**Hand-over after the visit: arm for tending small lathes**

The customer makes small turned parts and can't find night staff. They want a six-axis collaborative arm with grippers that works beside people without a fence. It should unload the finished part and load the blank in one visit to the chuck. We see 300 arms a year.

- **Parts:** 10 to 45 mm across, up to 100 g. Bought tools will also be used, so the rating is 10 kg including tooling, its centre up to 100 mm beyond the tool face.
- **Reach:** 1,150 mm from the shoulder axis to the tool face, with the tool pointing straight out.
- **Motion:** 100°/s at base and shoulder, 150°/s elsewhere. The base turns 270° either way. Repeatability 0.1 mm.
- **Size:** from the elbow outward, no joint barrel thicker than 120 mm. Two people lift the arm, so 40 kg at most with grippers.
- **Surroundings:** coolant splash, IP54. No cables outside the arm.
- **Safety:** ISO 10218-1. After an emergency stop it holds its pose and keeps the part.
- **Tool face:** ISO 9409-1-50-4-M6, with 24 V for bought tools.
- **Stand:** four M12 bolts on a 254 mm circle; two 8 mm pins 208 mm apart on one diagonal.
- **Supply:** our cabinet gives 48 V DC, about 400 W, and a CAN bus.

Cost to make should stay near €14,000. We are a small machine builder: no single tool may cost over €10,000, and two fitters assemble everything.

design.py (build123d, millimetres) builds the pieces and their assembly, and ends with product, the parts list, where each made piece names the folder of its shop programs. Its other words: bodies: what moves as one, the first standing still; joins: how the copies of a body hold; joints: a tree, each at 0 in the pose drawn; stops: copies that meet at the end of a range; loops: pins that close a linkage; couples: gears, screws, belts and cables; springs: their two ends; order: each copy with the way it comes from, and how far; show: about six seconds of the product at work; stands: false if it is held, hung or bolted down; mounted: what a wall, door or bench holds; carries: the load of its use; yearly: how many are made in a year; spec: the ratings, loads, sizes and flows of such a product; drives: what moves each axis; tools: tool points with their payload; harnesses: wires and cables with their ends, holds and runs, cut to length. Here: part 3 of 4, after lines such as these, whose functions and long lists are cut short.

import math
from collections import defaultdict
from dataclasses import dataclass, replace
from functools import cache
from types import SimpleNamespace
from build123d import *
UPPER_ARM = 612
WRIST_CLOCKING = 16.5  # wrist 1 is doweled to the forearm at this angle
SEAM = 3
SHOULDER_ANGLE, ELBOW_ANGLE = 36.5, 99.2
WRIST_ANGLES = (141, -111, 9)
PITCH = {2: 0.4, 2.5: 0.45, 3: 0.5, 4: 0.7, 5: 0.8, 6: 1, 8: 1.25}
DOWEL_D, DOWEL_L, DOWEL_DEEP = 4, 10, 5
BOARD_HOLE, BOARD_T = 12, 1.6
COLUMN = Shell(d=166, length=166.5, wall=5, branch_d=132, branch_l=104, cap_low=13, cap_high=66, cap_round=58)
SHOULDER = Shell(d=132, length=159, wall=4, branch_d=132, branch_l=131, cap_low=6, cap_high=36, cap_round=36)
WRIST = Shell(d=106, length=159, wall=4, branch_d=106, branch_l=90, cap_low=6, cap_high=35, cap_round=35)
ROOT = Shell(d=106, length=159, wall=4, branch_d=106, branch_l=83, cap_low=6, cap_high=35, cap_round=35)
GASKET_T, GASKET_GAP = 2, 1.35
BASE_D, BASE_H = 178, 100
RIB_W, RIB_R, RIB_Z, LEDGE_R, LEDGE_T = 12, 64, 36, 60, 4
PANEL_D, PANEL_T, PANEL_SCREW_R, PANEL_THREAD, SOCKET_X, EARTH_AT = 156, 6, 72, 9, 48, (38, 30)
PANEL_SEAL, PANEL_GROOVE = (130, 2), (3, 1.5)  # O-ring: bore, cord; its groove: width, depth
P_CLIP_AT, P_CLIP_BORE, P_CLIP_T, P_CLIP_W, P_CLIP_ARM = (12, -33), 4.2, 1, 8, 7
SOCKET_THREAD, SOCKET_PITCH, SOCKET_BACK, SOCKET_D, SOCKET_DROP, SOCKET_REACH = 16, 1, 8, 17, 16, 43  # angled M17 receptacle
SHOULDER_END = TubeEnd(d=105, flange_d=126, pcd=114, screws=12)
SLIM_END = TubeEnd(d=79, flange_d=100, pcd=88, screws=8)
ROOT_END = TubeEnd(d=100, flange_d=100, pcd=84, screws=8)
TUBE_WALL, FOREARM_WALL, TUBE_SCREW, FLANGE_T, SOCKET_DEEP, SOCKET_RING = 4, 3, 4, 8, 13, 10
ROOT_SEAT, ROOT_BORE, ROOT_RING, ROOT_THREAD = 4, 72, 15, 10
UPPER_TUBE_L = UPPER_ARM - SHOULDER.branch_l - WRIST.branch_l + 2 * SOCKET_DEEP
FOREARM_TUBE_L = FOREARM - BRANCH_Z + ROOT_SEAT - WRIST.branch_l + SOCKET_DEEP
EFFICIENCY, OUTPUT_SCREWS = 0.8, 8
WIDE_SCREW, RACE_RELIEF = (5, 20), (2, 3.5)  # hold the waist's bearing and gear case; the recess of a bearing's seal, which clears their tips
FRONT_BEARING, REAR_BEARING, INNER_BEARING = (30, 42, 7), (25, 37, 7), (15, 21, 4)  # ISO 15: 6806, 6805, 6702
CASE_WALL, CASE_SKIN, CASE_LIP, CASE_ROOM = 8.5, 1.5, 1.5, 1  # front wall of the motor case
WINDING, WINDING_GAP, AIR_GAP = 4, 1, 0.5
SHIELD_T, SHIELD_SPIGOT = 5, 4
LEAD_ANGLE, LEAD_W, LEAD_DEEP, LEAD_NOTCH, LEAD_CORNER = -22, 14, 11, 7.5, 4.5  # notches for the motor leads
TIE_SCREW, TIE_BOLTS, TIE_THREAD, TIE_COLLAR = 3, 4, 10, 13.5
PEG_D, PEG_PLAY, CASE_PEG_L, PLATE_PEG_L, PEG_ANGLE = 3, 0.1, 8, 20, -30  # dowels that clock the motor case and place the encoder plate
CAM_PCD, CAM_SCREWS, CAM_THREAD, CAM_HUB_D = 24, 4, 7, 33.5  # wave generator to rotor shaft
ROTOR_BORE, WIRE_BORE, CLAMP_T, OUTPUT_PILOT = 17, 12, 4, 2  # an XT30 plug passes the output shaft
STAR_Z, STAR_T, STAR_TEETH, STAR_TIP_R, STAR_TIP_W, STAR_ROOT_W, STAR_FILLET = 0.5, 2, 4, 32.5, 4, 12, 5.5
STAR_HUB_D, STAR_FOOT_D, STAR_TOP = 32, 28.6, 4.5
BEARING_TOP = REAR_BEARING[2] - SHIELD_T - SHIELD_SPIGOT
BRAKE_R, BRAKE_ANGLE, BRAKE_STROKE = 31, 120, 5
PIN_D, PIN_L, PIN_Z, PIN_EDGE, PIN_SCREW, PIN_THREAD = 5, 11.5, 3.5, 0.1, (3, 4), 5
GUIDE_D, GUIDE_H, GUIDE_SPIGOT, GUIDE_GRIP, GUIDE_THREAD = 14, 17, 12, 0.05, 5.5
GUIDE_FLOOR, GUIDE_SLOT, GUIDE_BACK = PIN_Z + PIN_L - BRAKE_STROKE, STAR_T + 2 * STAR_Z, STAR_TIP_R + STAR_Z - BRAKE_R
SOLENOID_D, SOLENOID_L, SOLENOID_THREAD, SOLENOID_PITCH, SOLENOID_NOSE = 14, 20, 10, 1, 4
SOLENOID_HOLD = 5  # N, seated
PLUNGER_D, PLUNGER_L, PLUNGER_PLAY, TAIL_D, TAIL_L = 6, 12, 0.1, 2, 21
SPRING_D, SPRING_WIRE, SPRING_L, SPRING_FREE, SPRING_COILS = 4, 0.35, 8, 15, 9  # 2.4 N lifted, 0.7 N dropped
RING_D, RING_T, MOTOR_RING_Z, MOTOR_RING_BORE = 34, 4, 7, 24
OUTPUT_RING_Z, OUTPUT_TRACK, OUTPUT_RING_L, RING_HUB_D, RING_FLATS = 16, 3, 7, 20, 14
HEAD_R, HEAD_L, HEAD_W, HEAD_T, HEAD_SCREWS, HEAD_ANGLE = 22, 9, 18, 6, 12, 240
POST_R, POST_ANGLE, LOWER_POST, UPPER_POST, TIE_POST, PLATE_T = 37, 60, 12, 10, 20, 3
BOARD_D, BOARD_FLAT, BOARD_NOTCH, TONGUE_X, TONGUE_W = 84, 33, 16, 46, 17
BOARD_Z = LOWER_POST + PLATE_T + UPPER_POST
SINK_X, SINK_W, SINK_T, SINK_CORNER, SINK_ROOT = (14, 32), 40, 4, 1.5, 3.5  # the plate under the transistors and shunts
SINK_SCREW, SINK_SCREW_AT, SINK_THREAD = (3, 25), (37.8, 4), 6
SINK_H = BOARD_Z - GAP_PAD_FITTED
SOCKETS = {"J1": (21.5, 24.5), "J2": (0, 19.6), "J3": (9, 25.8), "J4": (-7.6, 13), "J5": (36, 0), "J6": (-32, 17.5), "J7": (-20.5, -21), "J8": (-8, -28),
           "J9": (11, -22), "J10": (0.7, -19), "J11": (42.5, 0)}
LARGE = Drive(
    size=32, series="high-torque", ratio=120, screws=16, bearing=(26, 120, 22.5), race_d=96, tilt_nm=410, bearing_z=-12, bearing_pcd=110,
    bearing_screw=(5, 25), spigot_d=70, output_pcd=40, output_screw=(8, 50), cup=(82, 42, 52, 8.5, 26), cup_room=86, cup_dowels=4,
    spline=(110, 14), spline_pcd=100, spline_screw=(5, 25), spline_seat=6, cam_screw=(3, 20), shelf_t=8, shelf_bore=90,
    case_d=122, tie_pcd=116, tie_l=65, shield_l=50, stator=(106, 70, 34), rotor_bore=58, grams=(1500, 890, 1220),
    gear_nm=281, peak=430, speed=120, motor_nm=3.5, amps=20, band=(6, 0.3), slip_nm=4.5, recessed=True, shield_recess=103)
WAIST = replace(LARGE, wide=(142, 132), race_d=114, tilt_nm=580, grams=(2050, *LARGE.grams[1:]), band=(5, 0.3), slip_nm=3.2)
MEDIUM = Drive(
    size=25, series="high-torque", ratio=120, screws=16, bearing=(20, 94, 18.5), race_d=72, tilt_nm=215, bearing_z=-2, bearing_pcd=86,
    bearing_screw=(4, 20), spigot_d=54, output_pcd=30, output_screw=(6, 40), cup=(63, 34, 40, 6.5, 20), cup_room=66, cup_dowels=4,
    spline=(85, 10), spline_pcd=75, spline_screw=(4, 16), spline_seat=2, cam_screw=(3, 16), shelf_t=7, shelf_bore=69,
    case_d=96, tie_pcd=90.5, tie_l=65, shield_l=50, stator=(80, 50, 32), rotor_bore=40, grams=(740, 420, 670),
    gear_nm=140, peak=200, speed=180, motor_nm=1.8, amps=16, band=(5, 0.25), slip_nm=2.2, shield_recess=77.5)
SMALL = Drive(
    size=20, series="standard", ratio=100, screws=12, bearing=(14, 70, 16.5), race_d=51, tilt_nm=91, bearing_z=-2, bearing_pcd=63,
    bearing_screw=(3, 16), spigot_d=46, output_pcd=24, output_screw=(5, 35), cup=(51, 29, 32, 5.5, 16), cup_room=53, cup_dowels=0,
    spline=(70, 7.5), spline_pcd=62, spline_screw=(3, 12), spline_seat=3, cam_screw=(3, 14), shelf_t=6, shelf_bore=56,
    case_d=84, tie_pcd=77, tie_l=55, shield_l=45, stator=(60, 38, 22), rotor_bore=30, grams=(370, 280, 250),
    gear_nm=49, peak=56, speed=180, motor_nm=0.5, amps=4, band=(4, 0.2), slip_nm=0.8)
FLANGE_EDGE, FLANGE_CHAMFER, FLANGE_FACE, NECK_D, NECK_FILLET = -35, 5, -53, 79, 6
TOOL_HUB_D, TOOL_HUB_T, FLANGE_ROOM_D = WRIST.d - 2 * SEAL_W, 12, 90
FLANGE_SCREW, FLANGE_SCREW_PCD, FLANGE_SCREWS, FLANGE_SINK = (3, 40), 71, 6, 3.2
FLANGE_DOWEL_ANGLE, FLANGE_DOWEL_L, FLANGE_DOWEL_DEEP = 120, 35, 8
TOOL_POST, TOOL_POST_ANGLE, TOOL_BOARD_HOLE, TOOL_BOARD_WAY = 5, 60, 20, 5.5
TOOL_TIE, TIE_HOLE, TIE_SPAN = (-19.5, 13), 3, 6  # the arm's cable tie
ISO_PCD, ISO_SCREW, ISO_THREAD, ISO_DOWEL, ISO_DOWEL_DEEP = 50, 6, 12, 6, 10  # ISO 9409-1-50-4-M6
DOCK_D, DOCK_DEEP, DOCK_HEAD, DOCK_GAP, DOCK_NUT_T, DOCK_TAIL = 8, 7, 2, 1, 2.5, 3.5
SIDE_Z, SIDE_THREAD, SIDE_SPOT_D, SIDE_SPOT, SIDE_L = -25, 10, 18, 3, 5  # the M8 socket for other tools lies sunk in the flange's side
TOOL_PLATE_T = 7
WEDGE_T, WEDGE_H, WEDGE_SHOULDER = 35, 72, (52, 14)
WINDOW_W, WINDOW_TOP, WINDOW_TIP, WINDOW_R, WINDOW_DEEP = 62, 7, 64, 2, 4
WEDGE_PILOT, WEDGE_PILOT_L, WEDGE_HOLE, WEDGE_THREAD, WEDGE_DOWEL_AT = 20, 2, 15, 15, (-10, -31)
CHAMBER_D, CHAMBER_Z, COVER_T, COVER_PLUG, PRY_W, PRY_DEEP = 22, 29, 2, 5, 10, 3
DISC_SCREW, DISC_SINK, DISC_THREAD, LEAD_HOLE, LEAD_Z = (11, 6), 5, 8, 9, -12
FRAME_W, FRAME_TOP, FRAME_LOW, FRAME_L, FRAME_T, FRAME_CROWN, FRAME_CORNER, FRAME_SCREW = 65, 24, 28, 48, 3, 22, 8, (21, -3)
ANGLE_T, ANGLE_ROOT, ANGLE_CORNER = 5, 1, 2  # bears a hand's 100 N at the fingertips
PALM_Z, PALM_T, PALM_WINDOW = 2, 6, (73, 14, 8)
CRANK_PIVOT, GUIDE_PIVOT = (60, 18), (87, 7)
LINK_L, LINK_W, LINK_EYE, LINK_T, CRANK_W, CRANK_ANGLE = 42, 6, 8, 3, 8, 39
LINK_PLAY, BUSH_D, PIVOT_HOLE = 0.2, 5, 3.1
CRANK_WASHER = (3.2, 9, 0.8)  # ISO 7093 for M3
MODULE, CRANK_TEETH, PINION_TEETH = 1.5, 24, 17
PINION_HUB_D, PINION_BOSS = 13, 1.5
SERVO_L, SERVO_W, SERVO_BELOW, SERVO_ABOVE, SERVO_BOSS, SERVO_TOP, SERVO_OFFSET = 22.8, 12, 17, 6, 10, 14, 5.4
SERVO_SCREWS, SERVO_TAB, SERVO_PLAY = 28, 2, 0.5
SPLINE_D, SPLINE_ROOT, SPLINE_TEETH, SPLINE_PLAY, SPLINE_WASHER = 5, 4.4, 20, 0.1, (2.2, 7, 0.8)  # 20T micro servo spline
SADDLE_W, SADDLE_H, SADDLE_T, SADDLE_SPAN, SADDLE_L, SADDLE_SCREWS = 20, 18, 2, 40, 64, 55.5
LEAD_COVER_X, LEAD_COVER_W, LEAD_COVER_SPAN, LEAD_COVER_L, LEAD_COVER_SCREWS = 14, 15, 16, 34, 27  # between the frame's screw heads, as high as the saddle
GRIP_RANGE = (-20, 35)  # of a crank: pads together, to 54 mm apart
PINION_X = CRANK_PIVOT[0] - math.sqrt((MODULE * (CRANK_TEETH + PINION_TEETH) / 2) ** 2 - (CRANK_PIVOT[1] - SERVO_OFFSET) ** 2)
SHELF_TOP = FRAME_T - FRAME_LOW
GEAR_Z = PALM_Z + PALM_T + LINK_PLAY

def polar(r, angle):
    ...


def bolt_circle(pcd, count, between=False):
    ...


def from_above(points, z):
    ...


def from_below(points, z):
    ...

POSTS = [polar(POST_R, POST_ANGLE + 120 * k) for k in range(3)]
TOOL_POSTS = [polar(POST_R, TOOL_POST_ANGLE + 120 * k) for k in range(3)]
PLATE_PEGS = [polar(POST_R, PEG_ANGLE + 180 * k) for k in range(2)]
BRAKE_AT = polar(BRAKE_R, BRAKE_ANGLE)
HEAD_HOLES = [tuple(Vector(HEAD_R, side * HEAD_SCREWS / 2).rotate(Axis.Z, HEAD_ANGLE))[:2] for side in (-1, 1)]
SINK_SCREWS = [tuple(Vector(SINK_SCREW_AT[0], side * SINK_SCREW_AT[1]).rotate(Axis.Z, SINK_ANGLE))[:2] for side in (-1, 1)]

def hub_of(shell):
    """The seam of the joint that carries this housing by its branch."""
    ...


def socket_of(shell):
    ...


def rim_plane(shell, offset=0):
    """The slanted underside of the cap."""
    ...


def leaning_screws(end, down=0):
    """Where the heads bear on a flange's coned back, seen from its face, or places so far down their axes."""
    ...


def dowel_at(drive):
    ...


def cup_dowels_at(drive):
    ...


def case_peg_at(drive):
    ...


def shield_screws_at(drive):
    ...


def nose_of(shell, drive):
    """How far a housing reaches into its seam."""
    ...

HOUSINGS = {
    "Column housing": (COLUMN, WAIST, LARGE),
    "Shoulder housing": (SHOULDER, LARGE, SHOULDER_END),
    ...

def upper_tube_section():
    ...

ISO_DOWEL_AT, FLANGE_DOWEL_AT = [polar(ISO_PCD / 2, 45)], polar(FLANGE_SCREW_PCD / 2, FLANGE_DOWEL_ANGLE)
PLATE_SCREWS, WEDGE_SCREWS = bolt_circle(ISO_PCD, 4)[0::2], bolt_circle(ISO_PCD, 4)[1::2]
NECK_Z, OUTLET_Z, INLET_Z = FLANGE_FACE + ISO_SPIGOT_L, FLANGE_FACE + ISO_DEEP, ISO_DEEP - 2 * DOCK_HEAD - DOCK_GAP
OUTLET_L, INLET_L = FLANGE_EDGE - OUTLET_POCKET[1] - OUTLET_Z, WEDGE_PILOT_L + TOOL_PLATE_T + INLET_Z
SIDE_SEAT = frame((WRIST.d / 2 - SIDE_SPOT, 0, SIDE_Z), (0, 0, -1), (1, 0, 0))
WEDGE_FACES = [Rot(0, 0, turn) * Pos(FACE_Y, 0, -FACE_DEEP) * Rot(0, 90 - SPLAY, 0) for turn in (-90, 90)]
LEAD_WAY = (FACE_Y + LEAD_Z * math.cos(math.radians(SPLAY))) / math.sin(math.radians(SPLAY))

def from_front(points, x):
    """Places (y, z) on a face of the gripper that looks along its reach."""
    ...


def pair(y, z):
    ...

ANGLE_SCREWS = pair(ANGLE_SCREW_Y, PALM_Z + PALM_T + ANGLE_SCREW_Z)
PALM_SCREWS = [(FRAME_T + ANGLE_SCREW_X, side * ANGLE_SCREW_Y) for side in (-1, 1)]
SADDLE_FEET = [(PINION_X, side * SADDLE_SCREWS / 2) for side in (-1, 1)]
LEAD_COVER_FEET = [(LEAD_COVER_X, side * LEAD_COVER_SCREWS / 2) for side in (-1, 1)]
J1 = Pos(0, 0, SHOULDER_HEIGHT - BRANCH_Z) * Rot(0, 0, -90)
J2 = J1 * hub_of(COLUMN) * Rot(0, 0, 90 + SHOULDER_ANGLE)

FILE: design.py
J3 = J2 * Pos(UPPER_ARM, 0, 0) * Rot(0, 0, 180)
ROOT_AT = J3 * Rot(0, 0, ELBOW_ANGLE - 180) * hub_of(ROOT).inverse()
UPPER_AT = J2 * socket_of(SHOULDER)
FOREARM_AT = ROOT_AT * Pos(0, 0, ROOT_SEAT) * Rot(180, 0, 0)
J4 = FOREARM_AT * Pos(0, 0, FOREARM_TUBE_L) * Rot(0, 0, -WRIST_CLOCKING) * Rot(180, 0, 0) * socket_of(WRIST).inverse()
J5 = J4 * Rot(0, 0, WRIST_ANGLES[0]) * hub_of(WRIST).inverse()
J6 = J5 * Rot(0, 0, WRIST_ANGLES[1]) * hub_of(WRIST).inverse()
TOOL = J6 * Rot(0, 0, WRIST_ANGLES[2])
WEDGE_AT = TOOL * Pos(0, 0, FLANGE_FACE - TOOL_PLATE_T)

# ================================================================ copies, joins and order of assembly
PLACES, BODIES = defaultdict(list), defaultdict(list, base=[])
ORDER, JOINS, JOINTS, COUPLES, LOOPS, STOPS, SPRINGS, DRIVES = [], [], [], [], [], [], [], []
SCREWS = {}


def point(at, x=0, y=0, z=0):
    return [round(v, 3) for v in (at * Pos(x, y, z)).position]


def way(at, x=0, y=0, z=1):
    return [round(v, 6) for v in (at * Pos(x, y, z)).position - at.position]


def place(piece, body, places):
    """Adds copies of a piece to a body, and gives their names."""
    names = [f"{piece}-{len(PLACES[piece]) + k + 1}" for k in range(len(places))]
    PLACES[piece] += places
    BODIES[body] += names
    return names


def step(steps, names, come, travel, **how):
    steps.append({"put": names, "from": come, "travel": travel, **how})


def put(steps, piece, body, at, come, travel, **how):
    """Places one copy and fits it as the next step."""
    step(steps, names := place(piece, body, [at]), come, travel, **how)
    return names[0]


def put_all(steps, piece, body, at, places, travel):
    """Fits like pieces, each along its own z."""
    places = [at * p for p in places]
    step(steps, names := place(piece, body, places), way(places[0]), travel)
    return names


def screw_in(steps, size, body, at, places, standard="ISO4762"):
    # class 10.9 or better; each one that has no lock nut is set with threadlocker, which also seals its hole
    piece = {"ISO4762": "Cap", "ISO7380": "Button", "ISO10642": "Countersunk"}[standard] + f" screw M{size[0]}x{size[1]}"
    SCREWS[piece] = (standard, *size)
    return put_all(steps, piece, body, at, places, size[1] + 5)


def put_group(steps, name, inner, come, travel):
    steps.append({"group": name, "steps": inner})
    step(steps, ["@" + name], come, travel)


def hold_dowel(dowel, holder):
    JOINS.append([dowel, holder, "press"])  # m6 in H7 may be free, so it is set with retaining compound


def stretch_on(ring, seat):
    JOINS.append([ring, seat, "press"])  # rubber that is drawn at its free size and stretched on by hand


def put_ball_bearing(steps, number, bodies, at, come, travel):
    rings = [place(f"Bearing {number} {ring}", body, [at])[0] for ring, body in zip(("inner", "outer"), bodies)]
    step(steps, rings, come, travel)
    return rings


def joint(name, drive, at, seam, housing, output):
    """at: the housing that holds the motor; seam: the same place, turned with the link on the output."""
    return SimpleNamespace(name=name, s=drive, at=at, seam=seam, housing=housing, output=output, rotor=f"{name} rotor", up=way(at), down=way(at, z=-1))


def fit_hub_grommet(steps, j, link, link_at=None):
    """Lines a hub's wire hole from behind; in a housing it comes in through the cap's mouth."""
    j.hub_grommet = place("Guide grommet", j.output, [j.seam * Pos(0, 0, j.s.hub_z - j.s.hub_t) * Rot(180, 0, 0)])[0]
    steps.append({"put": [j.hub_grommet], "path": [way(j.at, z=-80)] + ([way(link_at, z=100)] if link_at else [])})
    JOINS.append([j.hub_grommet, link, "press"])


def fit_output(steps, j, link):
    """Bearing, flexspline and output shaft, bolted from inside the cup to the link that they carry; gives the bearing's outer ring."""
    s, at = j.s, j.seam
    dowel = put(steps, "Dowel", j.output, at * Pos(*dowel_at(s)[0], s.hub_z - DOWEL_DEEP), j.up, 15)
    rings = place(f"{s.bearing_name} inner", j.output, [at * Pos(0, 0, s.hub_z)]) + place(f"{s.bearing_name} outer", j.housing, [j.at * Pos(0, 0, s.bearing_z)])
    step(steps, rings, j.up, 40)
    if s.cup_dowels:
        for pin in put_all(steps, "Dowel", j.output, at, from_above(cup_dowels_at(s), s.cup_z - DOWEL_DEEP), 15):
            hold_dowel(pin, rings[0])
    j.flexspline = put(steps, f"Flexspline {s.size}", j.output, at * Pos(0, 0, s.cup_z), j.up, 20)
    j.output_shaft = put(steps, f"Output shaft {s.size}", j.output, at * Pos(0, 0, s.clamp_z), j.up, 60)
    screw_in(steps, s.output_screw, j.output, at, from_above(bolt_circle(s.output_pcd, OUTPUT_SCREWS), s.clamp_z + CLAMP_T))
    hold_dowel(dowel, link)
    return rings[1]

def build_end_shield(j):
    """The shield with the brake's guide and the encoder plate's dowels pressed in."""
    shield = put(steps := [], f"End shield {j.s.size}", j.housing, j.rear, j.up, 10)
    j.guide = put(steps, "Brake guide", j.housing, j.rear * Pos(*BRAKE_AT) * Rot(0, 0, BRAKE_ANGLE), j.up, 10)
    JOINS.append([j.guide, shield, "press"])
    for pin in put_all(steps, "Plate dowel", j.housing, j.rear, from_above(PLATE_PEGS, LOWER_POST + PLATE_T - PLATE_PEG_L), 10):
        hold_dowel(pin, shield)
    return steps


def build_motor(j):
    """A closed unit with its wave generator; a handle in the standoffs' threads lowers it into the barrel and draws it out."""
    s, z, motor, rotor = j.s, lambda height: j.at * Pos(0, 0, height), [], []
    j.shaft = put(rotor, f"Rotor shaft {s.size}", j.rotor, z(s.shaft_z), j.up, 10)
    j.magnets = put(rotor, f"Rotor {s.size}", j.rotor, z(s.stator_z + WINDING), j.up, 60)
    rear = put_ball_bearing(rotor, 6805, (j.rotor, j.housing), z(s.rear_z - SHIELD_T - SHIELD_SPIGOT), j.up, 30)
    case = put(motor, f"Motor case {s.size}", j.housing, z(s.case_z), j.up, 10)
    front = put_ball_bearing(motor, 6806, (j.rotor, j.housing), z(s.shaft_z + CASE_LIP), j.up, 45)
    snap = put(motor, "Snap ring", j.housing, z(s.shaft_z + CASE_WALL), j.up, 45)  # takes the wave generator's thrust when the gear brakes, 270 N at most
    j.stator = put(motor, f"Stator {s.size}", j.housing, z(s.stator_z) * Rot(0, 0, LEAD_ANGLE), j.up, 40)
    put_group(motor, f"{j.name} rotor", rotor, j.up, 60)
    put(motor, "Preload washer", j.housing, z(s.rear_z + BEARING_TOP), j.up, 30)
    put_group(motor, f"{j.name} end shield", build_end_shield(j), j.up, 30)
    screw_in(motor, (TIE_SCREW, s.shield_l), j.housing, j.at, from_above(shield_screws_at(s), s.rear_z))
    j.cam = put(motor, f"Wave generator {s.size}", j.rotor, z(s.shaft_z), j.down, 25)
    screw_in(motor, s.cam_screw, j.rotor, j.at, from_below(bolt_circle(CAM_PCD, CAM_SCREWS), s.spline_z))
    JOINS.extend([[j.stator, case, "glue"], [j.magnets, j.shaft, "glue"], [front[0], j.shaft, "press"], [rear[0], j.shaft, "press"], [front[1], case, "press"],
                  [snap, case, "snap"]])
    return motor


def build_encoder_plate(j):
    """The plate with both read heads."""
    steps, top, head = [], LOWER_POST + PLATE_T, j.rear * Rot(0, 0, HEAD_ANGLE)
    put(steps, "Encoder plate", j.housing, j.rear * Pos(0, 0, LOWER_POST), j.up, 10)
    j.motor_head = put(steps, "Motor read head", j.housing, head * Pos(HEAD_R, 0, LOWER_POST - HEAD_T), j.down, 10)
    j.output_head = put(steps, "Output read head", j.housing, head * Pos(HEAD_R, 0, top), j.up, 10)
    screw_in(steps, (2.5, 14), j.housing, j.rear, from_above(HEAD_HOLES, top + HEAD_T))  # tightened in the joint, over a feeler gauge
    return steps


def fit_brake(steps, j):
    """Star, pin, spring and solenoid, drawn with the power on. Without it the spring drops the pin between the spokes: 2.2 mm within one
    gap at 3600 rpm. A joint at rest sinks 0.8 degrees at most."""
    name, rear, brake = f"{j.name} brake", lambda z: j.rear * Pos(0, 0, z), lambda z: j.rear * Pos(*BRAKE_AT, z)
    star = put(wheel := [], "Brake star", j.rotor, j.rear * Rot(0, 0, BRAKE_ANGLE + 180 / STAR_TEETH), j.up, 10)
    band = put(wheel, j.s.band_name, j.rotor, rear((BEARING_TOP + STAR_TOP - j.s.band[0]) / 2), j.up, 10)
    put_group(steps, f"{name} wheel", wheel, j.up, 80)
    JOINS.extend([[band, star, "press"], [band, j.shaft, "press"]])  # a corrugated band that slips at its set torque
    JOINS.append([put(steps, "Circlip", j.rotor, rear(STAR_TOP), j.up, 80), j.shaft, "snap"])
    put(bolt := [], "Brake pin", name, brake(PIN_Z), j.up, 10)
    plunger, seat = put(bolt, "Solenoid plunger", name, brake(PIN_Z + PIN_L), j.up, 10), PIN_Z + PIN_L + PLUNGER_L
    put_group(steps, f"{name} pin", bolt, j.up, 80)
    spring = put(steps, "Brake spring", j.housing, brake(seat), j.up, 60)
    j.solenoid = put(steps, "Solenoid", j.housing, brake(GUIDE_H), j.up, 70)
    JOINTS.append({"name": name, "type": "slide", "on": j.housing, "moves": name, "at": point(brake(GUIDE_FLOOR)), "axis": j.down, "range": [0, BRAKE_STROKE]})
    STOPS.extend([{"joint": name, "at": 0, "between": [plunger, j.solenoid]}, {"joint": name, "at": BRAKE_STROKE, "between": [plunger, j.guide]}])
    SPRINGS.append({"copy": spring, "from": [j.housing, point(brake(seat + SPRING_L))], "to": [name, point(brake(seat))]})
    DRIVES.append({"joint": name, "by": [j.solenoid, plunger], "rated": SOLENOID_HOLD, "peak": SOLENOID_HOLD, "speed": 200})


def fit_heat_spreader(steps, j):
    spreader = put(steps, "Heat spreader", j.housing, j.rear, j.up, 70)  # its foot is set in thermal paste
    screw_in(steps, SINK_SCREW, j.housing, j.rear, from_above(SINK_SCREWS, SINK_H - SINK_T))
    JOINS.append([put(steps, "Gap pad", j.housing, j.rear * Pos(0, 0, SINK_H), j.up, 50), spreader, "glue"])


def fit_drive(steps, j, on, moves, limits):
    """Everything that goes into a housing from the cap's side, and the joint that it makes."""
    s, z = j.s, lambda height: j.at * Pos(0, 0, height)
    j.rear, rear = z(s.rear_z), lambda height: z(s.rear_z + height)
    JOINTS.append({"name": j.name, "type": "hinge", "on": on, "moves": moves, "at": point(j.at), "axis": j.up, "range": limits})
    JOINTS.append({"name": j.rotor, "type": "hinge", "on": j.housing, "moves": j.rotor, "at": point(z(s.stator_z)), "axis": j.up})
    if s.wide:
        screw_in(steps, WIDE_SCREW, j.housing, j.at, from_above(bolt_circle(s.ring_pcd, s.screws, True), s.shelf_z))
    case = put(steps, f"Gear case {s.size}", j.housing, z(s.shelf_z), j.up, 160)  # its seat is set true to the output shaft by dial gauge, within its pilot's play
    screw_in(steps, WIDE_SCREW if s.wide else s.bearing_screw, j.housing, j.at, from_above(bolt_circle(s.bearing_pcd, s.screws, True), s.bolt_z))
    hold_dowel(put(steps, "Case dowel", j.housing, j.at * Pos(*case_peg_at(s)[0], s.case_z - CASE_PEG_L / 2), j.up, 130), case)
    put(steps, f"Circular spline {s.size}", j.housing, z(s.spline_z), j.up, 130)
    screw_in(steps, s.spline_screw, j.housing, j.at, from_above(bolt_circle(s.spline_pcd, s.screws), s.gear_top))
    put_group(steps, f"{j.name} motor", build_motor(j), j.up, 140)
    screw_in(steps, (TIE_SCREW, s.tie_l), j.housing, j.rear, from_above(bolt_circle(s.tie_pcd, TIE_BOLTS, True), 0))
    steady = put_ball_bearing(steps, 6702, (j.output, j.rotor), rear(MOTOR_RING_Z + RING_T - INNER_BEARING[2]), j.up, 70)
    fit_brake(steps, j)
    motor_ring = put(steps, "Motor encoder ring", j.rotor, rear(MOTOR_RING_Z), j.up, 70)
    put_all(steps, f"Standoff {LOWER_POST}", j.housing, j.rear, from_above(POSTS, 0), 80)
    put_group(steps, f"{j.name} encoder plate", build_encoder_plate(j), j.up, 80)
    # set with a weak retaining compound: once it is pulled, plate and motor draw off the output shaft and leave the links joined
    output_ring = put(steps, "Output encoder ring", j.output, j.seam * Pos(0, 0, s.rear_z + OUTPUT_RING_Z), j.up, 60)
    put_all(steps, f"Standoff {UPPER_POST}", j.housing, j.rear, from_above(POSTS, LOWER_POST + PLATE_T), 70)
    if s is not SMALL:
        fit_heat_spreader(steps, j)
    j.board = put(steps, "Wrist board" if s is SMALL else "Drive board", j.housing, rear(BOARD_Z), j.up, 60)
    screw_in(steps, (3, 6), j.housing, j.rear, from_above(POSTS[1:], BOARD_Z + BOARD_T))
    j.tie_post = put(steps, f"Standoff {TIE_POST}", j.housing, j.rear * Pos(*POSTS[0], BOARD_Z + BOARD_T), j.up, 40)
    grommet = "Tool grommet" if j is wrist_3 else "Board grommet"
    j.board_grommet = put(steps, grommet, j.housing, rear(BOARD_Z + BOARD_T), j.up, 50)  # split: it closes round the wires once the plugs are through
    JOINS.extend([[steady[1], j.shaft, "glue"], [motor_ring, j.shaft, "glue"], [output_ring, j.output_shaft, "glue"], [j.board_grommet, j.board, "snap"]])
    COUPLES.append({"follows": j.rotor, "drive": j.name, "ratio": s.ratio if moves == j.housing else -s.ratio, "between": [j.cam, j.flexspline], "unit": True})
    DRIVES.append({"joint": j.name, "by": [j.stator, j.magnets], "rated": s.rated, "peak": s.peak, "speed": s.speed, "brake": True})


def fit_dowel(steps, body, face, end, holder):
    hold_dowel(put(steps, "Dowel", body, face * Pos(end.pcd / 2, 0, -DOWEL_DEEP), way(face), 25), holder)


def bolt_flange(body, floor, end, ring, housing):
    """Screws in a tube's socket, and the rubber ring that is worked along the tube over them."""
    for seat in leaning_screws(end):
        screw_in(ORDER, (TUBE_SCREW, 16), body, floor, [seat])
    # the ring is stretched over the flange before the tube is bolted on, and waits on the tube until now
    ORDER.append({"put": (names := place(ring, body, [floor * Pos(0, 0, SOCKET_DEEP)])), "in_place": "threaded"})
    JOINS.append([names[0], housing, "press"])


def hang_link(steps, j, piece, at, carrier):
    """The next link takes the joint's output parts aside, and goes with them into the housing."""
    link = put(aside := [], piece, j.output, at, j.down, 10)
    fit_hub_grommet(aside, j, link, at if piece in HOUSINGS else None)
    bearing = fit_output(aside, j, link)
    if nose_of(WRIST, j.s):
        stretch_on(put(steps, "Seam ring", j.housing, j.at, j.down, 10), carrier)
    else:
        stretch_on(put(aside, "Seam ring", j.housing, j.at, j.up, 130), bearing)
    put_group(steps, f"{j.name} output", aside, j.down, 140)
    return link


def fit_cap(name, shell, body, at, housing):
    put(ORDER, f"{name} gasket", body, at * Location(rim_plane(shell, -(GASKET_GAP + GASKET_T) / 2)), way(at), 70)
    JOINS.append([put(ORDER, f"{name} cap", body, at, way(at), 80), housing, "snap"])


def fit_levers(steps, body, top_piece, at):
    """A crank or link above and a link below, clamped on two bushes that turn in the palm and the finger."""
    up, down, eyes, low = way(at), way(at, z=-1), [(0, 0), (LINK_L, 0)], PALM_Z - LINK_PLAY
    put_all(steps, "Pivot bush", body, at, from_above(eyes, low), 12)
    top = put(steps, top_piece, body, at * Pos(0, 0, GEAR_Z), up, 12)
    put(steps, "Link", body, at * Pos(0, 0, low - LINK_T), down, 12)
    heads = from_above(eyes, GEAR_Z + LINK_T)
    if top_piece != "Link":
        put(steps, "Crank washer", body, at * heads[0], up, 12)
        heads[0] *= Pos(0, 0, CRANK_WASHER[2])
    screw_in(steps, (3, 18), body, at, heads, "ISO7380")
    put_all(steps, "Lock nut", body, at, from_below(eyes, low - LINK_T), 12)
    return top


def fit_gripper(steps, name, at):
    """Servo, pinion, two toothed cranks and two fingers that parallel links keep straight."""
    g, out, up, claw = SimpleNamespace(name=name, at=at), way(at, 1, 0, 0), way(at), []
    put(steps, "Gripper disc", "tool", at * from_front([(0, 0)], 0)[0], out, 20)
    screw_in(steps, (4, 12), "tool", at, from_front(pair(*DISC_SCREW), -DISC_SINK))
    bracket = put(steps, "Gripper frame", "tool", at, out, 20)
    screw_in(steps, (4, 12), "tool", at, from_front(pair(*FRAME_SCREW), FRAME_T))
    g.grommet = put(steps, "Lead grommet", "tool", at * from_front([(0, LEAD_Z)], FRAME_T)[0], out, 15)
    put(steps, "Servo saddle", "tool", at * Pos(PINION_X, 0, SHELF_TOP), up, 30)
    screw_in(steps, (3, 5), "tool", at, from_above(SADDLE_FEET, SHELF_TOP + SADDLE_T))
    shaft = at * Pos(PINION_X, -SERVO_OFFSET, 0)
    servo = shaft * Pos(0, 0, SHELF_TOP + SADDLE_H)
    # a gap of the pinion faces a tooth of the driven crank
    ratio = CRANK_TEETH / PINION_TEETH
    line = math.degrees(math.atan2(CRANK_PIVOT[1] - SERVO_OFFSET, PINION_X - CRANK_PIVOT[0]))
    phase = Rot(0, 0, line + 180 - (90 / CRANK_TEETH - CRANK_ANGLE - line) * ratio + 180 / PINION_TEETH)
    g.servo, spline = place("Servo case", "tool", [servo]) + place("Servo output", name, [servo * phase])
    step(steps, [g.servo, spline], up, 40)
    screw_in(steps, (2, 4), "tool", servo, [Pos(0, SERVO_OFFSET + side * SERVO_SCREWS / 2, SERVO_TAB) for side in (-1, 1)])
    put(steps, "Lead cover", "tool", at * Pos(LEAD_COVER_X, 0, SHELF_TOP), up, 30)  # once the lead is through the frame
    screw_in(steps, (3, 5), "tool", at, from_above(LEAD_COVER_FEET, SHELF_TOP + SADDLE_T))
    JOINTS.append({"name": name, "type": "hinge", "on": "tool", "moves": name, "at": point(servo), "axis": up, "range": [round(a * ratio, 1) for a in GRIP_RANGE]})
    DRIVES.append({"joint": name, "by": [g.servo, spline], "rated": 0.15, "peak": 0.34, "speed": 500})

    put(claw, "Palm", "tool", at * Pos(0, 0, PALM_Z), up, 10)
    cranks = []
    for side, hand, crank in ((-1, "right", "Driven crank"), (1, "left", "Idle crank")):
        crank_at, guide_at = (at * Pos(x, side * y, 0) * Rot(0, 0, side * CRANK_ANGLE) for x, y in (CRANK_PIVOT, GUIDE_PIVOT))
        pin = crank_at * Pos(LINK_L, 0, PALM_Z) * Rot(0, 0, -side * CRANK_ANGLE)
        finger_at = pin if side > 0 else pin * Pos(0, 0, PALM_T) * Rot(180, 0, 0)
        lever, guide, finger = (f"{name} {hand} {part}" for part in ("crank", "guide", "finger"))
        blade = put(claw, "Finger", finger, finger_at, up, 20)
        JOINS.append([put(claw, "Finger pad", finger, finger_at, way(at, 0, -side, 0), 15), blade, "glue"])
        cranks.append(fit_levers(claw, lever, crank, crank_at))
        fit_levers(claw, guide, "Link", guide_at)
        for body, on, where in ((lever, "tool", crank_at), (guide, "tool", guide_at), (finger, lever, pin)):
            JOINTS.append({"name": body, "type": "hinge", "on": on, "moves": body, "at": point(where), "axis": up})
        LOOPS.append({"between": [guide, finger], "at": point(guide_at, LINK_L, 0, PALM_Z + PALM_T / 2), "axis": up})
    put(claw, "Palm angle", "tool", at * Pos(FRAME_T, 0, PALM_Z + PALM_T), up, 10)
    screw_in(claw, (3, 10), "tool", at, from_above(PALM_SCREWS, PALM_Z + PALM_T + ANGLE_T), "ISO7380")
    put_group(steps, f"{name} claw", claw, up, 40)
    screw_in(steps, (3, 14), "tool", at, from_front(ANGLE_SCREWS, FRAME_T + ANGLE_T))
    pinion, boss = put(steps, "Pinion", name, shaft * Pos(0, 0, GEAR_Z) * phase, up, 25), GEAR_Z + LINK_T + PINION_BOSS
    put(steps, "Pinion washer", name, shaft * Pos(0, 0, boss), up, 10)
    screw_in(steps, (2, 10), name, shaft, [Pos(0, 0, boss + SPLINE_WASHER[2])])
    JOINS.append([g.grommet, bracket, "snap"])
    COUPLES.append({"follows": f"{name} right crank", "drive": name, "ratio": -1 / ratio, "between": [cranks[0], pinion]})
    COUPLES.append({"follows": f"{name} left crank", "drive": f"{name} right crank", "ratio": -1, "between": cranks[::-1]})
    return g


UP, DOWN = [0, 0, 1], [0, 0, -1]
FULL_TURN, ELBOW_LIMIT = [-360, 360], 160  # limits of the controller, which also keeps the links off each other and off the table
AXES = waist, shoulder, elbow, wrist_1, wrist_2, wrist_3 = (
    joint("waist", WAIST, J1, J1 * Rot(0, 0, 90), "column", "base"),
    joint("shoulder", LARGE, J2, J1 * hub_of(COLUMN), "upper arm", "column"),
    joint("elbow", MEDIUM, J3, ROOT_AT * hub_of(ROOT), "upper arm", "forearm"),
    joint("wrist 1", SMALL, J4, J5 * hub_of(WRIST), "forearm", "first wrist link"),
    joint("wrist 2", SMALL, J5, J6 * hub_of(WRIST), "first wrist link", "second wrist link"),
    joint("wrist 3", SMALL, J6, TOOL, "second wrist link", "tool"),
)

# Foot, elbow and wrist are built, run in and calibrated as three units. Each comes off its tubes with its gears shut and its encoders set,
# and is stocked as a spare. The seams within a unit have no outside screws or clamps, so these are parted on the bench.
FOOT_UNIT, ELBOW_UNIT, WRIST_UNIT = [], [], []

# base and waist: the housing is lowered over the output parts
put(FOOT_UNIT, "Base", "base", Location(), UP, 10)
fit_hub_grommet(FOOT_UNIT, waist, "Base-1")
fit_output(FOOT_UNIT, waist, "Base-1")
stretch_on(put(FOOT_UNIT, "Base ring", "base", Pos(0, 0, BASE_H), UP, 140), "Base-1")
put(FOOT_UNIT, "Column housing", "column", J1, UP, 140)
fit_hub_grommet(FOOT_UNIT, shoulder, "Column housing-1", J1)
fit_drive(FOOT_UNIT, waist, "base", "column", FULL_TURN)

# the socket panel closes the base from below, with its harness on it
PANEL_AT, PANEL_TOP = Pos(0, 0, RIB_Z - PANEL_T), Pos(0, 0, RIB_Z)
put(panel_steps := [], "Socket panel", "base", PANEL_AT, DOWN, 10)
put(panel_steps, "Base socket", "base", PANEL_AT * Pos(SOCKET_X, 0, 0), DOWN, 20)
put(panel_steps, "Cable clip", "base", PANEL_TOP * Pos(*P_CLIP_AT, 0), UP, 15)
screw_in(panel_steps, (3, 6), "base", PANEL_TOP, [Pos(*P_CLIP_AT, 2 * P_CLIP_T)])
EARTH_SCREW = screw_in(panel_steps, (4, 6), "base", PANEL_TOP, [Pos(*EARTH_AT, 0.8)])[0]
put(panel_steps, "Panel seal", "base", PANEL_TOP * Pos(0, 0, -PANEL_GROOVE[1] / 2), UP, 15)
put_group(FOOT_UNIT, "socket panel", panel_steps, DOWN, 60)
screw_in(FOOT_UNIT, (4, 12), "base", PANEL_AT, from_below(bolt_circle(2 * PANEL_SCREW_R, 4, True), 0))

# shoulder
shoulder_bearing = fit_output(FOOT_UNIT, shoulder, "Column housing-1")
stretch_on(put(FOOT_UNIT, "Shoulder ring", "upper arm", J2, shoulder.up, 130), shoulder_bearing)
put(FOOT_UNIT, "Shoulder housing", "upper arm", J2, shoulder.up, 140)
fit_drive(FOOT_UNIT, shoulder, "column", "upper arm", FULL_TURN)
fit_dowel(FOOT_UNIT, "upper arm", UPPER_AT, SHOULDER_END, "Shoulder housing-1")
ORDER.extend(FOOT_UNIT)

# elbow
put(ELBOW_UNIT, "Elbow housing", "upper arm", J3, UP, 10)
fit_dowel(ELBOW_UNIT, "upper arm", J3 * socket_of(WRIST), SLIM_END, "Elbow housing-1")
hang_link(ELBOW_UNIT, elbow, "Forearm root", ROOT_AT, "Elbow housing-1")
fit_drive(ELBOW_UNIT, elbow, elbow.housing, elbow.output, [-ELBOW_LIMIT - ELBOW_ANGLE, ELBOW_LIMIT - ELBOW_ANGLE])

# wrist
carrier = put(WRIST_UNIT, "Forearm head", "forearm", J4, UP, 10)
fit_dowel(WRIST_UNIT, "forearm", J4 * socket_of(WRIST), SLIM_END, carrier)
for axis, link, link_at in ((wrist_1, "Wrist housing", J5), (wrist_2, "Wrist housing", J6), (wrist_3, "Tool hub", TOOL)):
    carrier = hang_link(WRIST_UNIT, axis, link, link_at, carrier)
    fit_drive(WRIST_UNIT, axis, axis.housing, axis.output, FULL_TURN)

# tool flange
TOOL_BOARD_Z = -SEAM - TOOL_HUB_T - TOOL_POST
put_all(WRIST_UNIT, f"Standoff {TOOL_POST}", "tool", TOOL, from_below(TOOL_POSTS, -SEAM - TOOL_HUB_T), 15)
TOOL_BOARD_AT = TOOL * Pos(0, 0, TOOL_BOARD_Z) * Rot(180, 0, 0)
put(WRIST_UNIT, "Tool board", "tool", TOOL_BOARD_AT, wrist_3.down, 15)
screw_in(WRIST_UNIT, (3, 5), "tool", TOOL, from_below(TOOL_POSTS, TOOL_BOARD_Z - BOARD_T))
OUTLET_AT, INLET_AT = TOOL * Pos(0, 0, OUTLET_Z) * Rot(180, 0, 0), TOOL * Pos(0, 0, FLANGE_FACE + INLET_Z)
put(flange_steps := [], "Tool flange", "tool", TOOL, wrist_3.down, 10)
put(flange_steps, "Tool socket", "tool", OUTLET_AT, wrist_3.down, 25)
put(flange_steps, "Socket nut", "tool", OUTLET_AT * from_below([(0, 0)], -OUTLET_L)[0], wrist_3.up, 40)
put(flange_steps, "Side socket", "tool", TOOL * SIDE_SEAT, way(TOOL * SIDE_SEAT), 15)
hold_dowel(put(flange_steps, "Flange dowel", "tool", TOOL * Pos(*FLANGE_DOWEL_AT, FLANGE_EDGE - FLANGE_DOWEL_DEEP), wrist_3.up, 45), "Tool flange-1")
put_group(WRIST_UNIT, "tool flange", flange_steps, wrist_3.down, 50)
screw_in(WRIST_UNIT, FLANGE_SCREW, "tool", TOOL, from_below(bolt_circle(FLANGE_SCREW_PCD, FLANGE_SCREWS, True), NECK_Z + FLANGE_SINK))
stretch_on(put(WRIST_UNIT, "Spigot guard", "tool", TOOL * Pos(0, 0, FLANGE_FACE), wrist_3.down, 15), "Tool flange-1")

# the tubes join the units
put(ORDER, "Upper tube", "upper arm", UPPER_AT, way(UPPER_AT), 30)
bolt_flange("upper arm", UPPER_AT, SHOULDER_END, "Wide tube ring", "Shoulder housing-1")
put_group(ORDER, "elbow unit", ELBOW_UNIT, way(UPPER_AT), 30)
bolt_flange("upper arm", J3 * socket_of(WRIST), SLIM_END, "Slim tube ring", "Elbow housing-1")
put(tube_steps := [], "Forearm tube", "forearm", FOREARM_AT, UP, 10)
fit_dowel(tube_steps, "forearm", ROOT_AT * Pos(0, 0, ROOT_SEAT), ROOT_END, "Forearm tube-1")
stretch_on(put(tube_steps, "Root ring", "forearm", ROOT_AT * Pos(0, 0, -SEAM), way(ROOT_AT), 20), "Forearm tube-1")
put_group(ORDER, "forearm tube", tube_steps, way(FOREARM_AT), 30)
screw_in(ORDER, (TUBE_SCREW, 16), "forearm", ROOT_AT, from_above(bolt_circle(ROOT_END.pcd, ROOT_END.screws, True), ROOT_SEAT + FLANGE_T))
put_group(ORDER, "wrist unit", WRIST_UNIT, way(FOREARM_AT), 30)
bolt_flange("forearm", J4 * socket_of(WRIST), SLIM_END, "Slim tube ring", "Forearm head-1")

# the end effector is built and tried aside; it plugs itself in as it goes onto the flange, and two screws beside the wedge hold it
put(effector := [], "Wedge", "tool", WEDGE_AT, wrist_3.down, 10)
hold_dowel(put(effector, "Dowel", "tool", WEDGE_AT * Pos(*WEDGE_DOWEL_AT, -DOWEL_DEEP), wrist_3.up, 15), "Wedge-1")
put(plate_steps := [], "Tool plate", "tool", TOOL * Pos(0, 0, FLANGE_FACE), wrist_3.up, 10)
hold_dowel(put(plate_steps, "Tool dowel", "tool", WEDGE_AT * Pos(*ISO_DOWEL_AT[0]), wrist_3.up, 20), "Tool plate-1")
put(plate_steps, "Tool plug", "tool", INLET_AT, wrist_3.up, 30)
put(plate_steps, "Plug nut", "tool", INLET_AT * from_below([(0, 0)], -INLET_L)[0], wrist_3.down, 10)
put_group(effector, "tool plate", plate_steps, wrist_3.up, 20)
screw_in(effector, (ISO_SCREW, 20), "tool", TOOL, from_above(WEDGE_SCREWS, FLANGE_FACE), "ISO10642")
GRIPPERS = [fit_gripper(effector, name, WEDGE_AT * face) for name, face in zip(("front gripper", "rear gripper"), WEDGE_FACES)]
for turn in (0, 180):
    cover_at = WEDGE_AT * Pos(0, 0, -CHAMBER_Z) * Rot(0, 0, turn) * Location(Plane.YZ.offset(WEDGE_T / 2 - WINDOW_DEEP))
    JOINS.append([put(effector, "Wedge cover", "tool", cover_at, way(cover_at), 30), "Wedge-1", "press"])
put_group(ORDER, "end effector", effector, wrist_3.down, 25)
screw_in(ORDER, (ISO_SCREW, 16), "tool", WEDGE_AT, from_below(PLATE_SCREWS, 0), "ISO10642")

# the caps close last, over the wiring
fit_cap("Column", COLUMN, "column", J1, "Column housing-1")
fit_cap("Shoulder", SHOULDER, "upper arm", J2, "Shoulder housing-1")
fit_cap("Joint", WRIST, "upper arm", J3, "Elbow housing-1")
fit_cap("Joint", WRIST, "forearm", ROOT_AT, "Forearm root-1")
fit_cap("Joint", WRIST, "forearm", J4, "Forearm head-1")
fit_cap("Joint", WRIST, "first wrist link", J5, "Wrist housing-1")
fit_cap("Joint", WRIST, "second wrist link", J6, "Wrist housing-2")

# ================================================================ wiring
# Three 48 V rails and the twisted CAN pair come from the control cabinet to the earthed base's socket, and pass from board to board:
#   +48V feeds the bridges, behind a contactor and a 12 A breaker (30 A for two seconds), on AWG16; each wrist board passes it on to
#     AWG20 through a 6.3 A fuse. The cabinet has the resistor for the braking energy, and shares the power among the axes.
#   SAFE feeds the brakes and the gate drivers' 12 V, behind both contacts of the safety relay and a 1.6 A fuse. No motor can feed it.
#   AUX feeds the 3.3 V of logic and encoders, and the tool board (1 A fuse; 6 V 3 A and 24 V 0.5 A), behind a 1.6 A fuse. It stays on.
#   Each joint's converters lie behind 47 ohms, so that neither rail rings when it is switched on; a suppressor clamps SAFE as well.
# The stop button has the drives brake the arm; half a second later the relay cuts SAFE and +48V, whatever they do. The gates die and all
#   six pins drop, even while a motor generates. On AUX the claws keep their grip, and each board goes on counting its joint's turns;
#   board and cabinet store the count, which the brakes keep true, and check it against each other at power-up.
# Each joint: the motor hangs on the board's bridge (100 V MOSFETs) at J5 and J11, its thermistor at J9, its encoder at J7, and the brake
#   on a low-side switch at J6, which gives the coil 1 A for 0.1 s to lift, then pulses it down to 1.5 W. The brakes lift in turn.
# Force and speed are watched in two channels. A monitor under the board has its own supply, clock, watchdog, bus transceiver and current
#   amplifiers, and alone reads the output encoder at J8; it also sees the brake's pulses. Each processor checks the other's values, and
#   reports to the cabinet. Either one stops the joint: the drive by its gate and brake outputs, the monitor by a switch in SAFE ahead
#   of gate drivers and brake. Comparators open that switch without either, at 32 A (8 A in a wrist).
# Each servo has 6 V and a serial line from the tool board, through the flange's middle socket and a coupling in the wedge's chamber.
#   The side socket gives other tools 24 V, two inputs, two outputs and RS-485.
HARNESSES = []
SOCKET_PINS, TAPE_DEEP = 4, 8
ARM_SUPPLY, WRIST_SUPPLY = ("+48V", "AWG16 PTFE flex", 12), ("+48V_FUSED>+48V", "AWG20 silicone", 6.3)
BUS_AND_AUX = (("CANH", "AWG26 silicone twisted pair white", 0.05), ("CANL", "AWG26 silicone twisted pair blue", 0.05), ("AUX", "AWG26 silicone orange", 0.6))
BASE_LOOP = [(18, 4, 26), (26, 30, 24), (-2, 48, 20), (-36, 34, 16), (-48, 0, 10), (-24, -26, 5)]
COLUMN_LOOP = [(30, 58, 104), (46, 48, 80), (62, 34, 54), (69, 10, 42), (69, -20, 46), (66, -32, 68), (62, -22, 86), (64, -5, 82)]
WRIST_LOOP = [(64, 0, 86), (60, -10, 106), (62, -30, 100), (64, -36, 75), (64, -20, 52), (62, 8, 48), (54, 28, 60), (42, 32, 79)]
# free lengths of each harness's runs, in their order
INNER_TAILS, OUTER_TAILS = [50, 40], [30, 35]
STATOR_LEADS = {32: (91, 88, 86), 25: (86, 88, 86), 20: (100, 92)}
FREE = {
    **{f"{j.name} {lead}": [length] for j in AXES for lead, length in zip(("motor", "thermistor", "second winding"), STATOR_LEADS[j.s.size])},
    **{f"{j.name} {lead}": [length] for j in AXES for lead, length in (("brake", 30), ("motor encoder", 36), ("output encoder", 30))},
    "base": INNER_TAILS + [400, 61, 70],
    "column": OUTER_TAILS + INNER_TAILS + [410],
    "upper arm": 2 * OUTER_TAILS + [408, 132, 103],
    "forearm": INNER_TAILS + OUTER_TAILS + [800],
    "first wrist link": INNER_TAILS + OUTER_TAILS + [360],
    "second wrist link": INNER_TAILS + OUTER_TAILS + [360],
    "tool": [44, 185, 12],
    "outlet": [62],
    "side socket": [62],
    "wedge": [22, 22],
    **{f"{g.name} servo": [26, 50] for g in GRIPPERS},
}


def harness(name, after, ends, holds, runs, wires):
    """Runs list their ends, holds and points; the free lengths go behind each end and hold."""
    lengths, laid = iter(FREE[name]), []
    for run in runs:
        run = run if isinstance(run, dict) else {"via": run}
        via = [word for item in run["via"][:-1] for word in ([item, next(lengths)] if isinstance(item, str) else [item])]
        laid.append({**run, "via": via + run["via"][-1:]})
    HARNESSES.append({"name": name, "after": after, "ends": ends, "holds": holds, "runs": laid, "wires": wires})


def twisted(*via):
    return {"via": list(via), "cover": "twisted"}


def over_board(j, x, y, z):
    return point(j.rear, x, y, BOARD_Z + BOARD_T + z)

def own_lead(copy, at):
    return {"on": copy, "by": "lead", "at": point(at), "out": way(at, 1, 0, 0), "row": way(at, 0, 1, 0)}


def wire_joint(j):
    """The leads that motor, brake and read heads come with; the two larger motors have two windings in parallel, each on a 15 A plug."""
    s, notch, heads = j.s, j.rear * Rot(0, 0, LEAD_ANGLE), j.rear * Rot(0, 0, HEAD_ANGLE)
    coil_z = s.stator_z + s.stator[2] - WINDING / 2 - s.rear_z

    def lead(name, ref, copy, at, run, wires):
        harness(f"{j.name} {name}", j.board_grommet, {"unit": own_lead(copy, at), "plug": {"board": j.board, "ref": ref}}, {}, [run],
                [[net, f"unit.{pin}", f"plug.{pin}", wire, amps] for pin, (net, wire, amps) in enumerate(wires, 1)])

    gauge, rise = ("AWG20", s.case_d / 2 + 4) if s is SMALL else ("AWG16", (s.case_d - LEAD_NOTCH) / 2)
    windings = [("motor", "J5", 1)] if s is SMALL else [("motor", "J5", -1.2), ("second winding", "J11", 3.3)]
    for name, ref, side in windings:
        lead(name, ref, j.stator, notch * Pos(s.stator[0] / 2 - 3, side, coil_z),
             ["unit", point(notch, rise, side, -3), point(notch, BOARD_D / 2 + 4, side, BOARD_Z), over_board(j, SOCKETS[ref][0] + 2, -10, 26), "plug"],
             [(phase, f"{gauge} PTFE {colour}", s.amps / len(windings)) for phase, colour in zip("UVW", ("yellow", "green", "blue"))])
    lead("thermistor", "J9", j.stator, notch * Pos(s.stator[0] / 2 - 3, -5, coil_z),
         ["unit", point(notch, rise, -5, -3), point(notch, BOARD_D / 2 + 2, -6, BOARD_Z), over_board(j, 24, -22, 14), "plug"],
         [("T_MOTOR", "AWG30 PTFE white", 0.01), ("GND", "AWG30 PTFE black", 0.01)])
    lead("brake", "J6", j.solenoid, j.rear * Pos(*BRAKE_AT, GUIDE_H + SOLENOID_L) * Pos(-4, -2) * Rot(0, -90, 0),
         ["unit", over_board(j, -26, 21, 19), "plug"], [("SAFE_ON", "AWG26 PTFE red", 0.25), ("BRAKE", "AWG26 PTFE black", 0.25)])
    for name, ref, head, side, z in (("motor", "J7", j.motor_head, -4, LOWER_POST - HEAD_T / 2), ("output", "J8", j.output_head, 4, LOWER_POST + PLATE_T + HEAD_T / 2)):
        own = "_MON" if name == "output" else ""
        cores = zip(("+3V3" + own, "GND", "SCK" + own, "MISO" + own, f"CS_{name.upper()}"), ("red", "black", "yellow", "green", "white"))
        lead(f"{name} encoder", ref, head, heads * Pos(HEAD_R + HEAD_L / 2, side, z), ["unit", point(heads, BOARD_D / 2, 1.5 * side, (z + BOARD_Z + 4) / 2), "plug"],
             [(net, f"AWG30 PTFE {colour}", 0.03) for net, colour in cores])


def through_shaft(j):
    """Ends, hold and runs from a board's two inner plugs to the grommet over the hollow shaft."""
    ends = {"inner power": {"board": j.board, "ref": "J2"}, "inner bus": {"board": j.board, "ref": "J4"}}
    holds = {"board": {"by": j.board_grommet, "at": over_board(j, 0, 0, -1), "along": j.up}}
    arch = lambda ref, z: over_board(j, SOCKETS[ref][0] / 2, SOCKETS[ref][1] / 2, z)
    return ends, holds, [["inner power", arch("J2", 29), "board"], twisted("inner bus", arch("J4", 19), "board")]


def to_branch(j, name="outer"):
    """Ends, hold and runs from a board's two outer plugs to the post at its edge, to which they are tied."""
    ends = {f"{name} power": {"board": j.board, "ref": "J1"}, f"{name} bus": {"board": j.board, "ref": "J3"}}
    holds = {name: {"tie": j.tie_post, "at": over_board(j, POSTS[0][0] - 1.5, POSTS[0][1] + 5.8, TIE_POST - 7), "along": j.up}}
    return ends, holds, [[f"{name} power", over_board(j, 19.5, 31, 26), name], twisted(f"{name} bus", over_board(j, 14, 30, 23), name)]


def past_board(j):
    return over_board(j, *polar(BOARD_D / 2 + 3, POST_ANGLE), -6)


def taped_in(tube, at, section, far, angle):
    """A hold in one mouth of a tube, which is taped before the tube is bolted on."""
    end = max(corner[1] for corner in section) if far else 0
    mouth = min(corner[0] for corner in section if corner[1] == end)
    return {"by": "tape", "on": tube, "at": point(at, *polar(mouth - 3, angle), abs(end - TAPE_DEEP)), "along": way(at), "after": tube}


def trunk(name, after, parts, runs, source, sink, supply, more=()):
    """The bridges' pair, rated for the breaker or fuse before it, both light rails and the bus; source and sink name the six pins at each end."""
    ends, holds = ({key: value for part in parts for key, value in part[k].items()} for k in (0, 1))
    plus, gauge, amps = supply
    kinds = (("GND", f"{gauge} black", amps), (plus, f"{gauge} red", amps), ("SAFE", "AWG26 silicone yellow", 0.6), *BUS_AND_AUX)
    harness(name, after, ends, holds, [run for part in parts for run in part[2]] + runs,
            [[net, a, b, wire, load] for (net, wire, load), a, b in zip(kinds, source, sink)] + list(more))


def pins(name):
    return [f"{name} {plug}.{pin}" for plug, numbers in (("power", "12"), ("bus", "1234")) for pin in numbers]


def over_tool_board(x, y, z):
    return point(TOOL_BOARD_AT, x, y, BOARD_T + z)


def behind_hub(j, distance=0):
    return point(j.at, z=j.s.hub_z - j.s.hub_t - distance)


for axis in AXES:
    wire_joint(axis)

SOCKET_AT = PANEL_AT * Pos(SOCKET_X, 0, SOCKET_BACK)
BASE_ENDS = {"socket": {"on": "Base socket-1", "by": "solder", "at": point(SOCKET_AT), "out": UP, "after": "Base socket-1",
                        "pins": {pin: point(SOCKET_AT, x, y) for pin, (x, y) in zip(("1", "PE", *"23456"), bolt_circle(2 * SOCKET_PINS, 7))}},
             "earth": {"on": EARTH_SCREW, "by": "ring M4", "at": point(PANEL_TOP, *EARTH_AT), "out": [-1, 0, 0], "row": UP, "after": EARTH_SCREW}}
BASE_HOLDS = {"panel": {"by": "Cable clip-1", "at": point(PANEL_TOP * Pos(*P_CLIP_AT, 0), 0, P_CLIP_ARM, P_CLIP_BORE / 2 + P_CLIP_T), "along": [1, 0, 0], "after": EARTH_SCREW}}
# the single, unjacketed wires take up a joint's twist in its hollow shaft and in a loop behind the hub, which winds and unwinds
trunk("base", "@socket panel", [through_shaft(waist), (BASE_ENDS, BASE_HOLDS, [])],
      [["board", behind_hub(waist), *[point(PANEL_TOP, *p) for p in BASE_LOOP], "panel"],
       ["panel", point(SOCKET_AT, -6, -16, 14), "socket"], ["socket", point(SOCKET_AT, -14, 8, 13), point(SOCKET_AT, -34, 22, 2), "earth"]],
      [f"socket.{pin}" for pin in "123456"], pins("inner"), ARM_SUPPLY, [["PE", "socket.PE", "earth.1", "AWG16 PTFE green-yellow"]])
trunk("column", shoulder.board_grommet, [to_branch(waist), through_shaft(shoulder)],
      [["outer", past_board(waist), *[point(J1, *p) for p in COLUMN_LOOP], behind_hub(shoulder), "board"]],
      pins("outer"), pins("inner"), ARM_SUPPLY)
UPPER_HOLDS = {name: taped_in("Upper tube-1", UPPER_AT, upper_tube_section(), far, angle) for name, far, angle in (("near end", False, 140), ("far end", True, 180))}
trunk("upper arm", "@elbow unit", [to_branch(shoulder), to_branch(elbow, "far"), ({}, UPPER_HOLDS, [])],
      [{"via": ["near end", point(UPPER_AT, z=UPPER_TUBE_L / 2), "far end"], "cover": "braid"},
       ["outer", past_board(shoulder), point(shoulder.rear, 45, 35, 6), "near end"], ["far end", point(elbow.rear, 42, 32, 6), past_board(elbow), "far"]],
      pins("outer"), pins("far"), ARM_SUPPLY)
# Nothing grips the elbow's wires between its board and that of wrist 1. The board's grommet is closed with the elbow straight,
# so that they twist 160 degrees each way over 0.8 m.
trunk("forearm", "@wrist unit", [through_shaft(elbow), to_branch(wrist_1)],
      [{"via": ["board", behind_hub(elbow), behind_hub(elbow, 25), point(FOREARM_AT, z=-35), point(FOREARM_AT, z=FOREARM_TUBE_L / 2),
                point(FOREARM_AT, *polar(30, 140), FOREARM_TUBE_L), point(J4, 42, 33, 88), past_board(wrist_1), "outer"], "cover": "braid"}],
      pins("inner"), pins("outer"), ARM_SUPPLY)
for near, far in ((wrist_1, wrist_2), (wrist_2, wrist_3)):
    trunk(far.housing, far.board_grommet, [through_shaft(near), to_branch(far)],
          [["board", behind_hub(near), *[point(far.at, *p) for p in WRIST_LOOP], past_board(far), "outer"]], pins("inner"), pins("outer"), WRIST_SUPPLY)
harness("tool", "Tool board-1", {"wrist": {"board": wrist_3.board, "ref": "J10"}, "tool": {"board": "Tool board-1", "ref": "J1"}},
        {**through_shaft(wrist_3)[1], "tie": {"tie": "Tool board-1", "at": over_tool_board(*TOOL_TIE, 1.6), "along": way(TOOL, 0, 1, 0)}},
        [["wrist", over_board(wrist_3, 0, SOCKETS["J10"][1] / 2, 20), "board", behind_hub(wrist_3), over_tool_board(-3, 12, 4), over_tool_board(-11, 26, 5), "tie", "tool"]],
        [[net, f"wrist.{pin}", f"tool.{pin}", wire, amps] for pin, (net, wire, amps) in enumerate((("GND", "AWG26 silicone black", 0.6), *BUS_AND_AUX), 1)])

DOCK_PINS = list(enumerate((("GND", "brown", 0.8), ("+6V", "red", 0.8), ("DATA_1", "orange", 0.01), ("GND", "brown", 0.8), ("+6V", "red", 0.8),
                            ("DATA_2", "yellow", 0.01)), 1))
# the order and the colours that tools for collaborative arms have
SIDE_PINS = list(enumerate((("RS485_A", "white", 0.05), ("RS485_B", "brown", 0.05), ("IN_1", "green", 0.01), ("IN_0", "yellow", 0.01), ("+24V", "grey", 0.5),
                            ("OUT_1", "pink", 0.5), ("OUT_0", "blue", 0.5), ("GND", "red", 0.5)), 1))


def rear_leads(copy, seat, length):
    return own_lead(copy, seat * Pos(0, 0, -length) * Rot(0, 90, 0))


harness("outlet", "Tool board-1", {"plug": {"board": "Tool board-1", "ref": "J2"}, "unit": rear_leads("Tool socket-1", OUTLET_AT, OUTLET_L + DOCK_TAIL)}, {},
        [["plug", over_tool_board(18, 27, 7), over_tool_board(9, 25, 7), over_tool_board(4, 8, 6), "unit"]],
        [[net, f"plug.{pin}", f"unit.{pin}", f"AWG26 silicone {colour}", amps] for pin, (net, colour, amps) in DOCK_PINS])
harness("side socket", "Tool board-1", {"plug": {"board": "Tool board-1", "ref": "J3"}, "unit": rear_leads("Side socket-1", TOOL * SIDE_SEAT, SIDE_L)}, {},
        [["plug", over_tool_board(17, -8, 5), over_tool_board(13, -2, 6), over_tool_board(19, 3, 5), over_tool_board(34, 2.5, 4), "unit"]],
        [[net, f"plug.{pin}", f"unit.{pin}", f"AWG28 PTFE {colour}", amps] for pin, (net, colour, amps) in SIDE_PINS])
WEDGE_ENDS, WEDGE_WIRES = {"unit": rear_leads("Tool plug-1", INLET_AT, INLET_L + DOCK_TAIL)}, []
for gripper, side, cores in zip(GRIPPERS, (-1, 1), (DOCK_PINS[3:6], DOCK_PINS[:3])):
    coupling = {"by": "PicoBlade 3", "on": "Wedge-1", "at": point(WEDGE_AT, 0, 3 * side, 2 - CHAMBER_Z), "row": way(WEDGE_AT, 1, 0, 0), "keyed": "numbered sleeve"}
    WEDGE_ENDS[gripper.name] = {**coupling, "out": wrist_3.up, "mates": f"{gripper.name} servo.coupling", "after": gripper.servo}
    WEDGE_WIRES += [[net, f"unit.{pin}", f"{gripper.name}.{k}", f"AWG26 silicone {colour}", amps] for k, (pin, (net, colour, amps)) in enumerate(cores, 1)]
    harness(f"{gripper.name} servo", gripper.servo,
            {"unit": own_lead(gripper.servo, gripper.at * Pos(PINION_X - SERVO_W / 2, 0, LEAD_Z - 6) * Rot(0, 0, 180)),
             "coupling": {**coupling, "out": wrist_3.down, "mates": f"wedge.{gripper.name}"}},
            {"frame": {"by": gripper.grommet, "at": point(gripper.at, FRAME_T - 1, 0, LEAD_Z), "along": way(gripper.at, 1, 0, 0)}},
            [["unit", "frame", point(gripper.at, 12 - LEAD_WAY, 0, LEAD_Z), "coupling"]],
            [[net, f"unit.{k}", f"coupling.{k}", f"AWG26 silicone {colour}", amps] for k, (_, (net, colour, amps)) in enumerate(cores, 1)])
harness("wedge", "@tool plate", WEDGE_ENDS, {}, [["unit", g.name] for g in GRIPPERS], WEDGE_WIRES)

# ================================================================ parts list
DARK, LIGHT, TEAL, TEAL_RUBBER = "#484848 paint", "#8a8681 paint", "#0aa0b9 plastic", "#0aa0b9 rubber"
CAST = "aluminium A356"  # the foundry heat-treats it to T6 before it is machined
BAR, SHEET, ALLOY, NBR = "aluminium 6061-T6", "aluminium 5052-H32", "alloy steel 42CrMo4", "rubber NBR"


def made(material, finish, *names):
    return {name: {"folder": name.lower().replace(" ", "_"), "material": material, "finish": finish} for name in names}


def bought(name, material, finish, grams, **more):
    return {"bought": name, "material": material, "finish": finish, "grams": grams, **more}


def thread(male, d, z0, z1, x=0, y=0, pitch=None):
    return {"male": male, "d": d, "pitch": pitch or PITCH[d], "from": [x, y, z0], "to": [x, y, z1]}
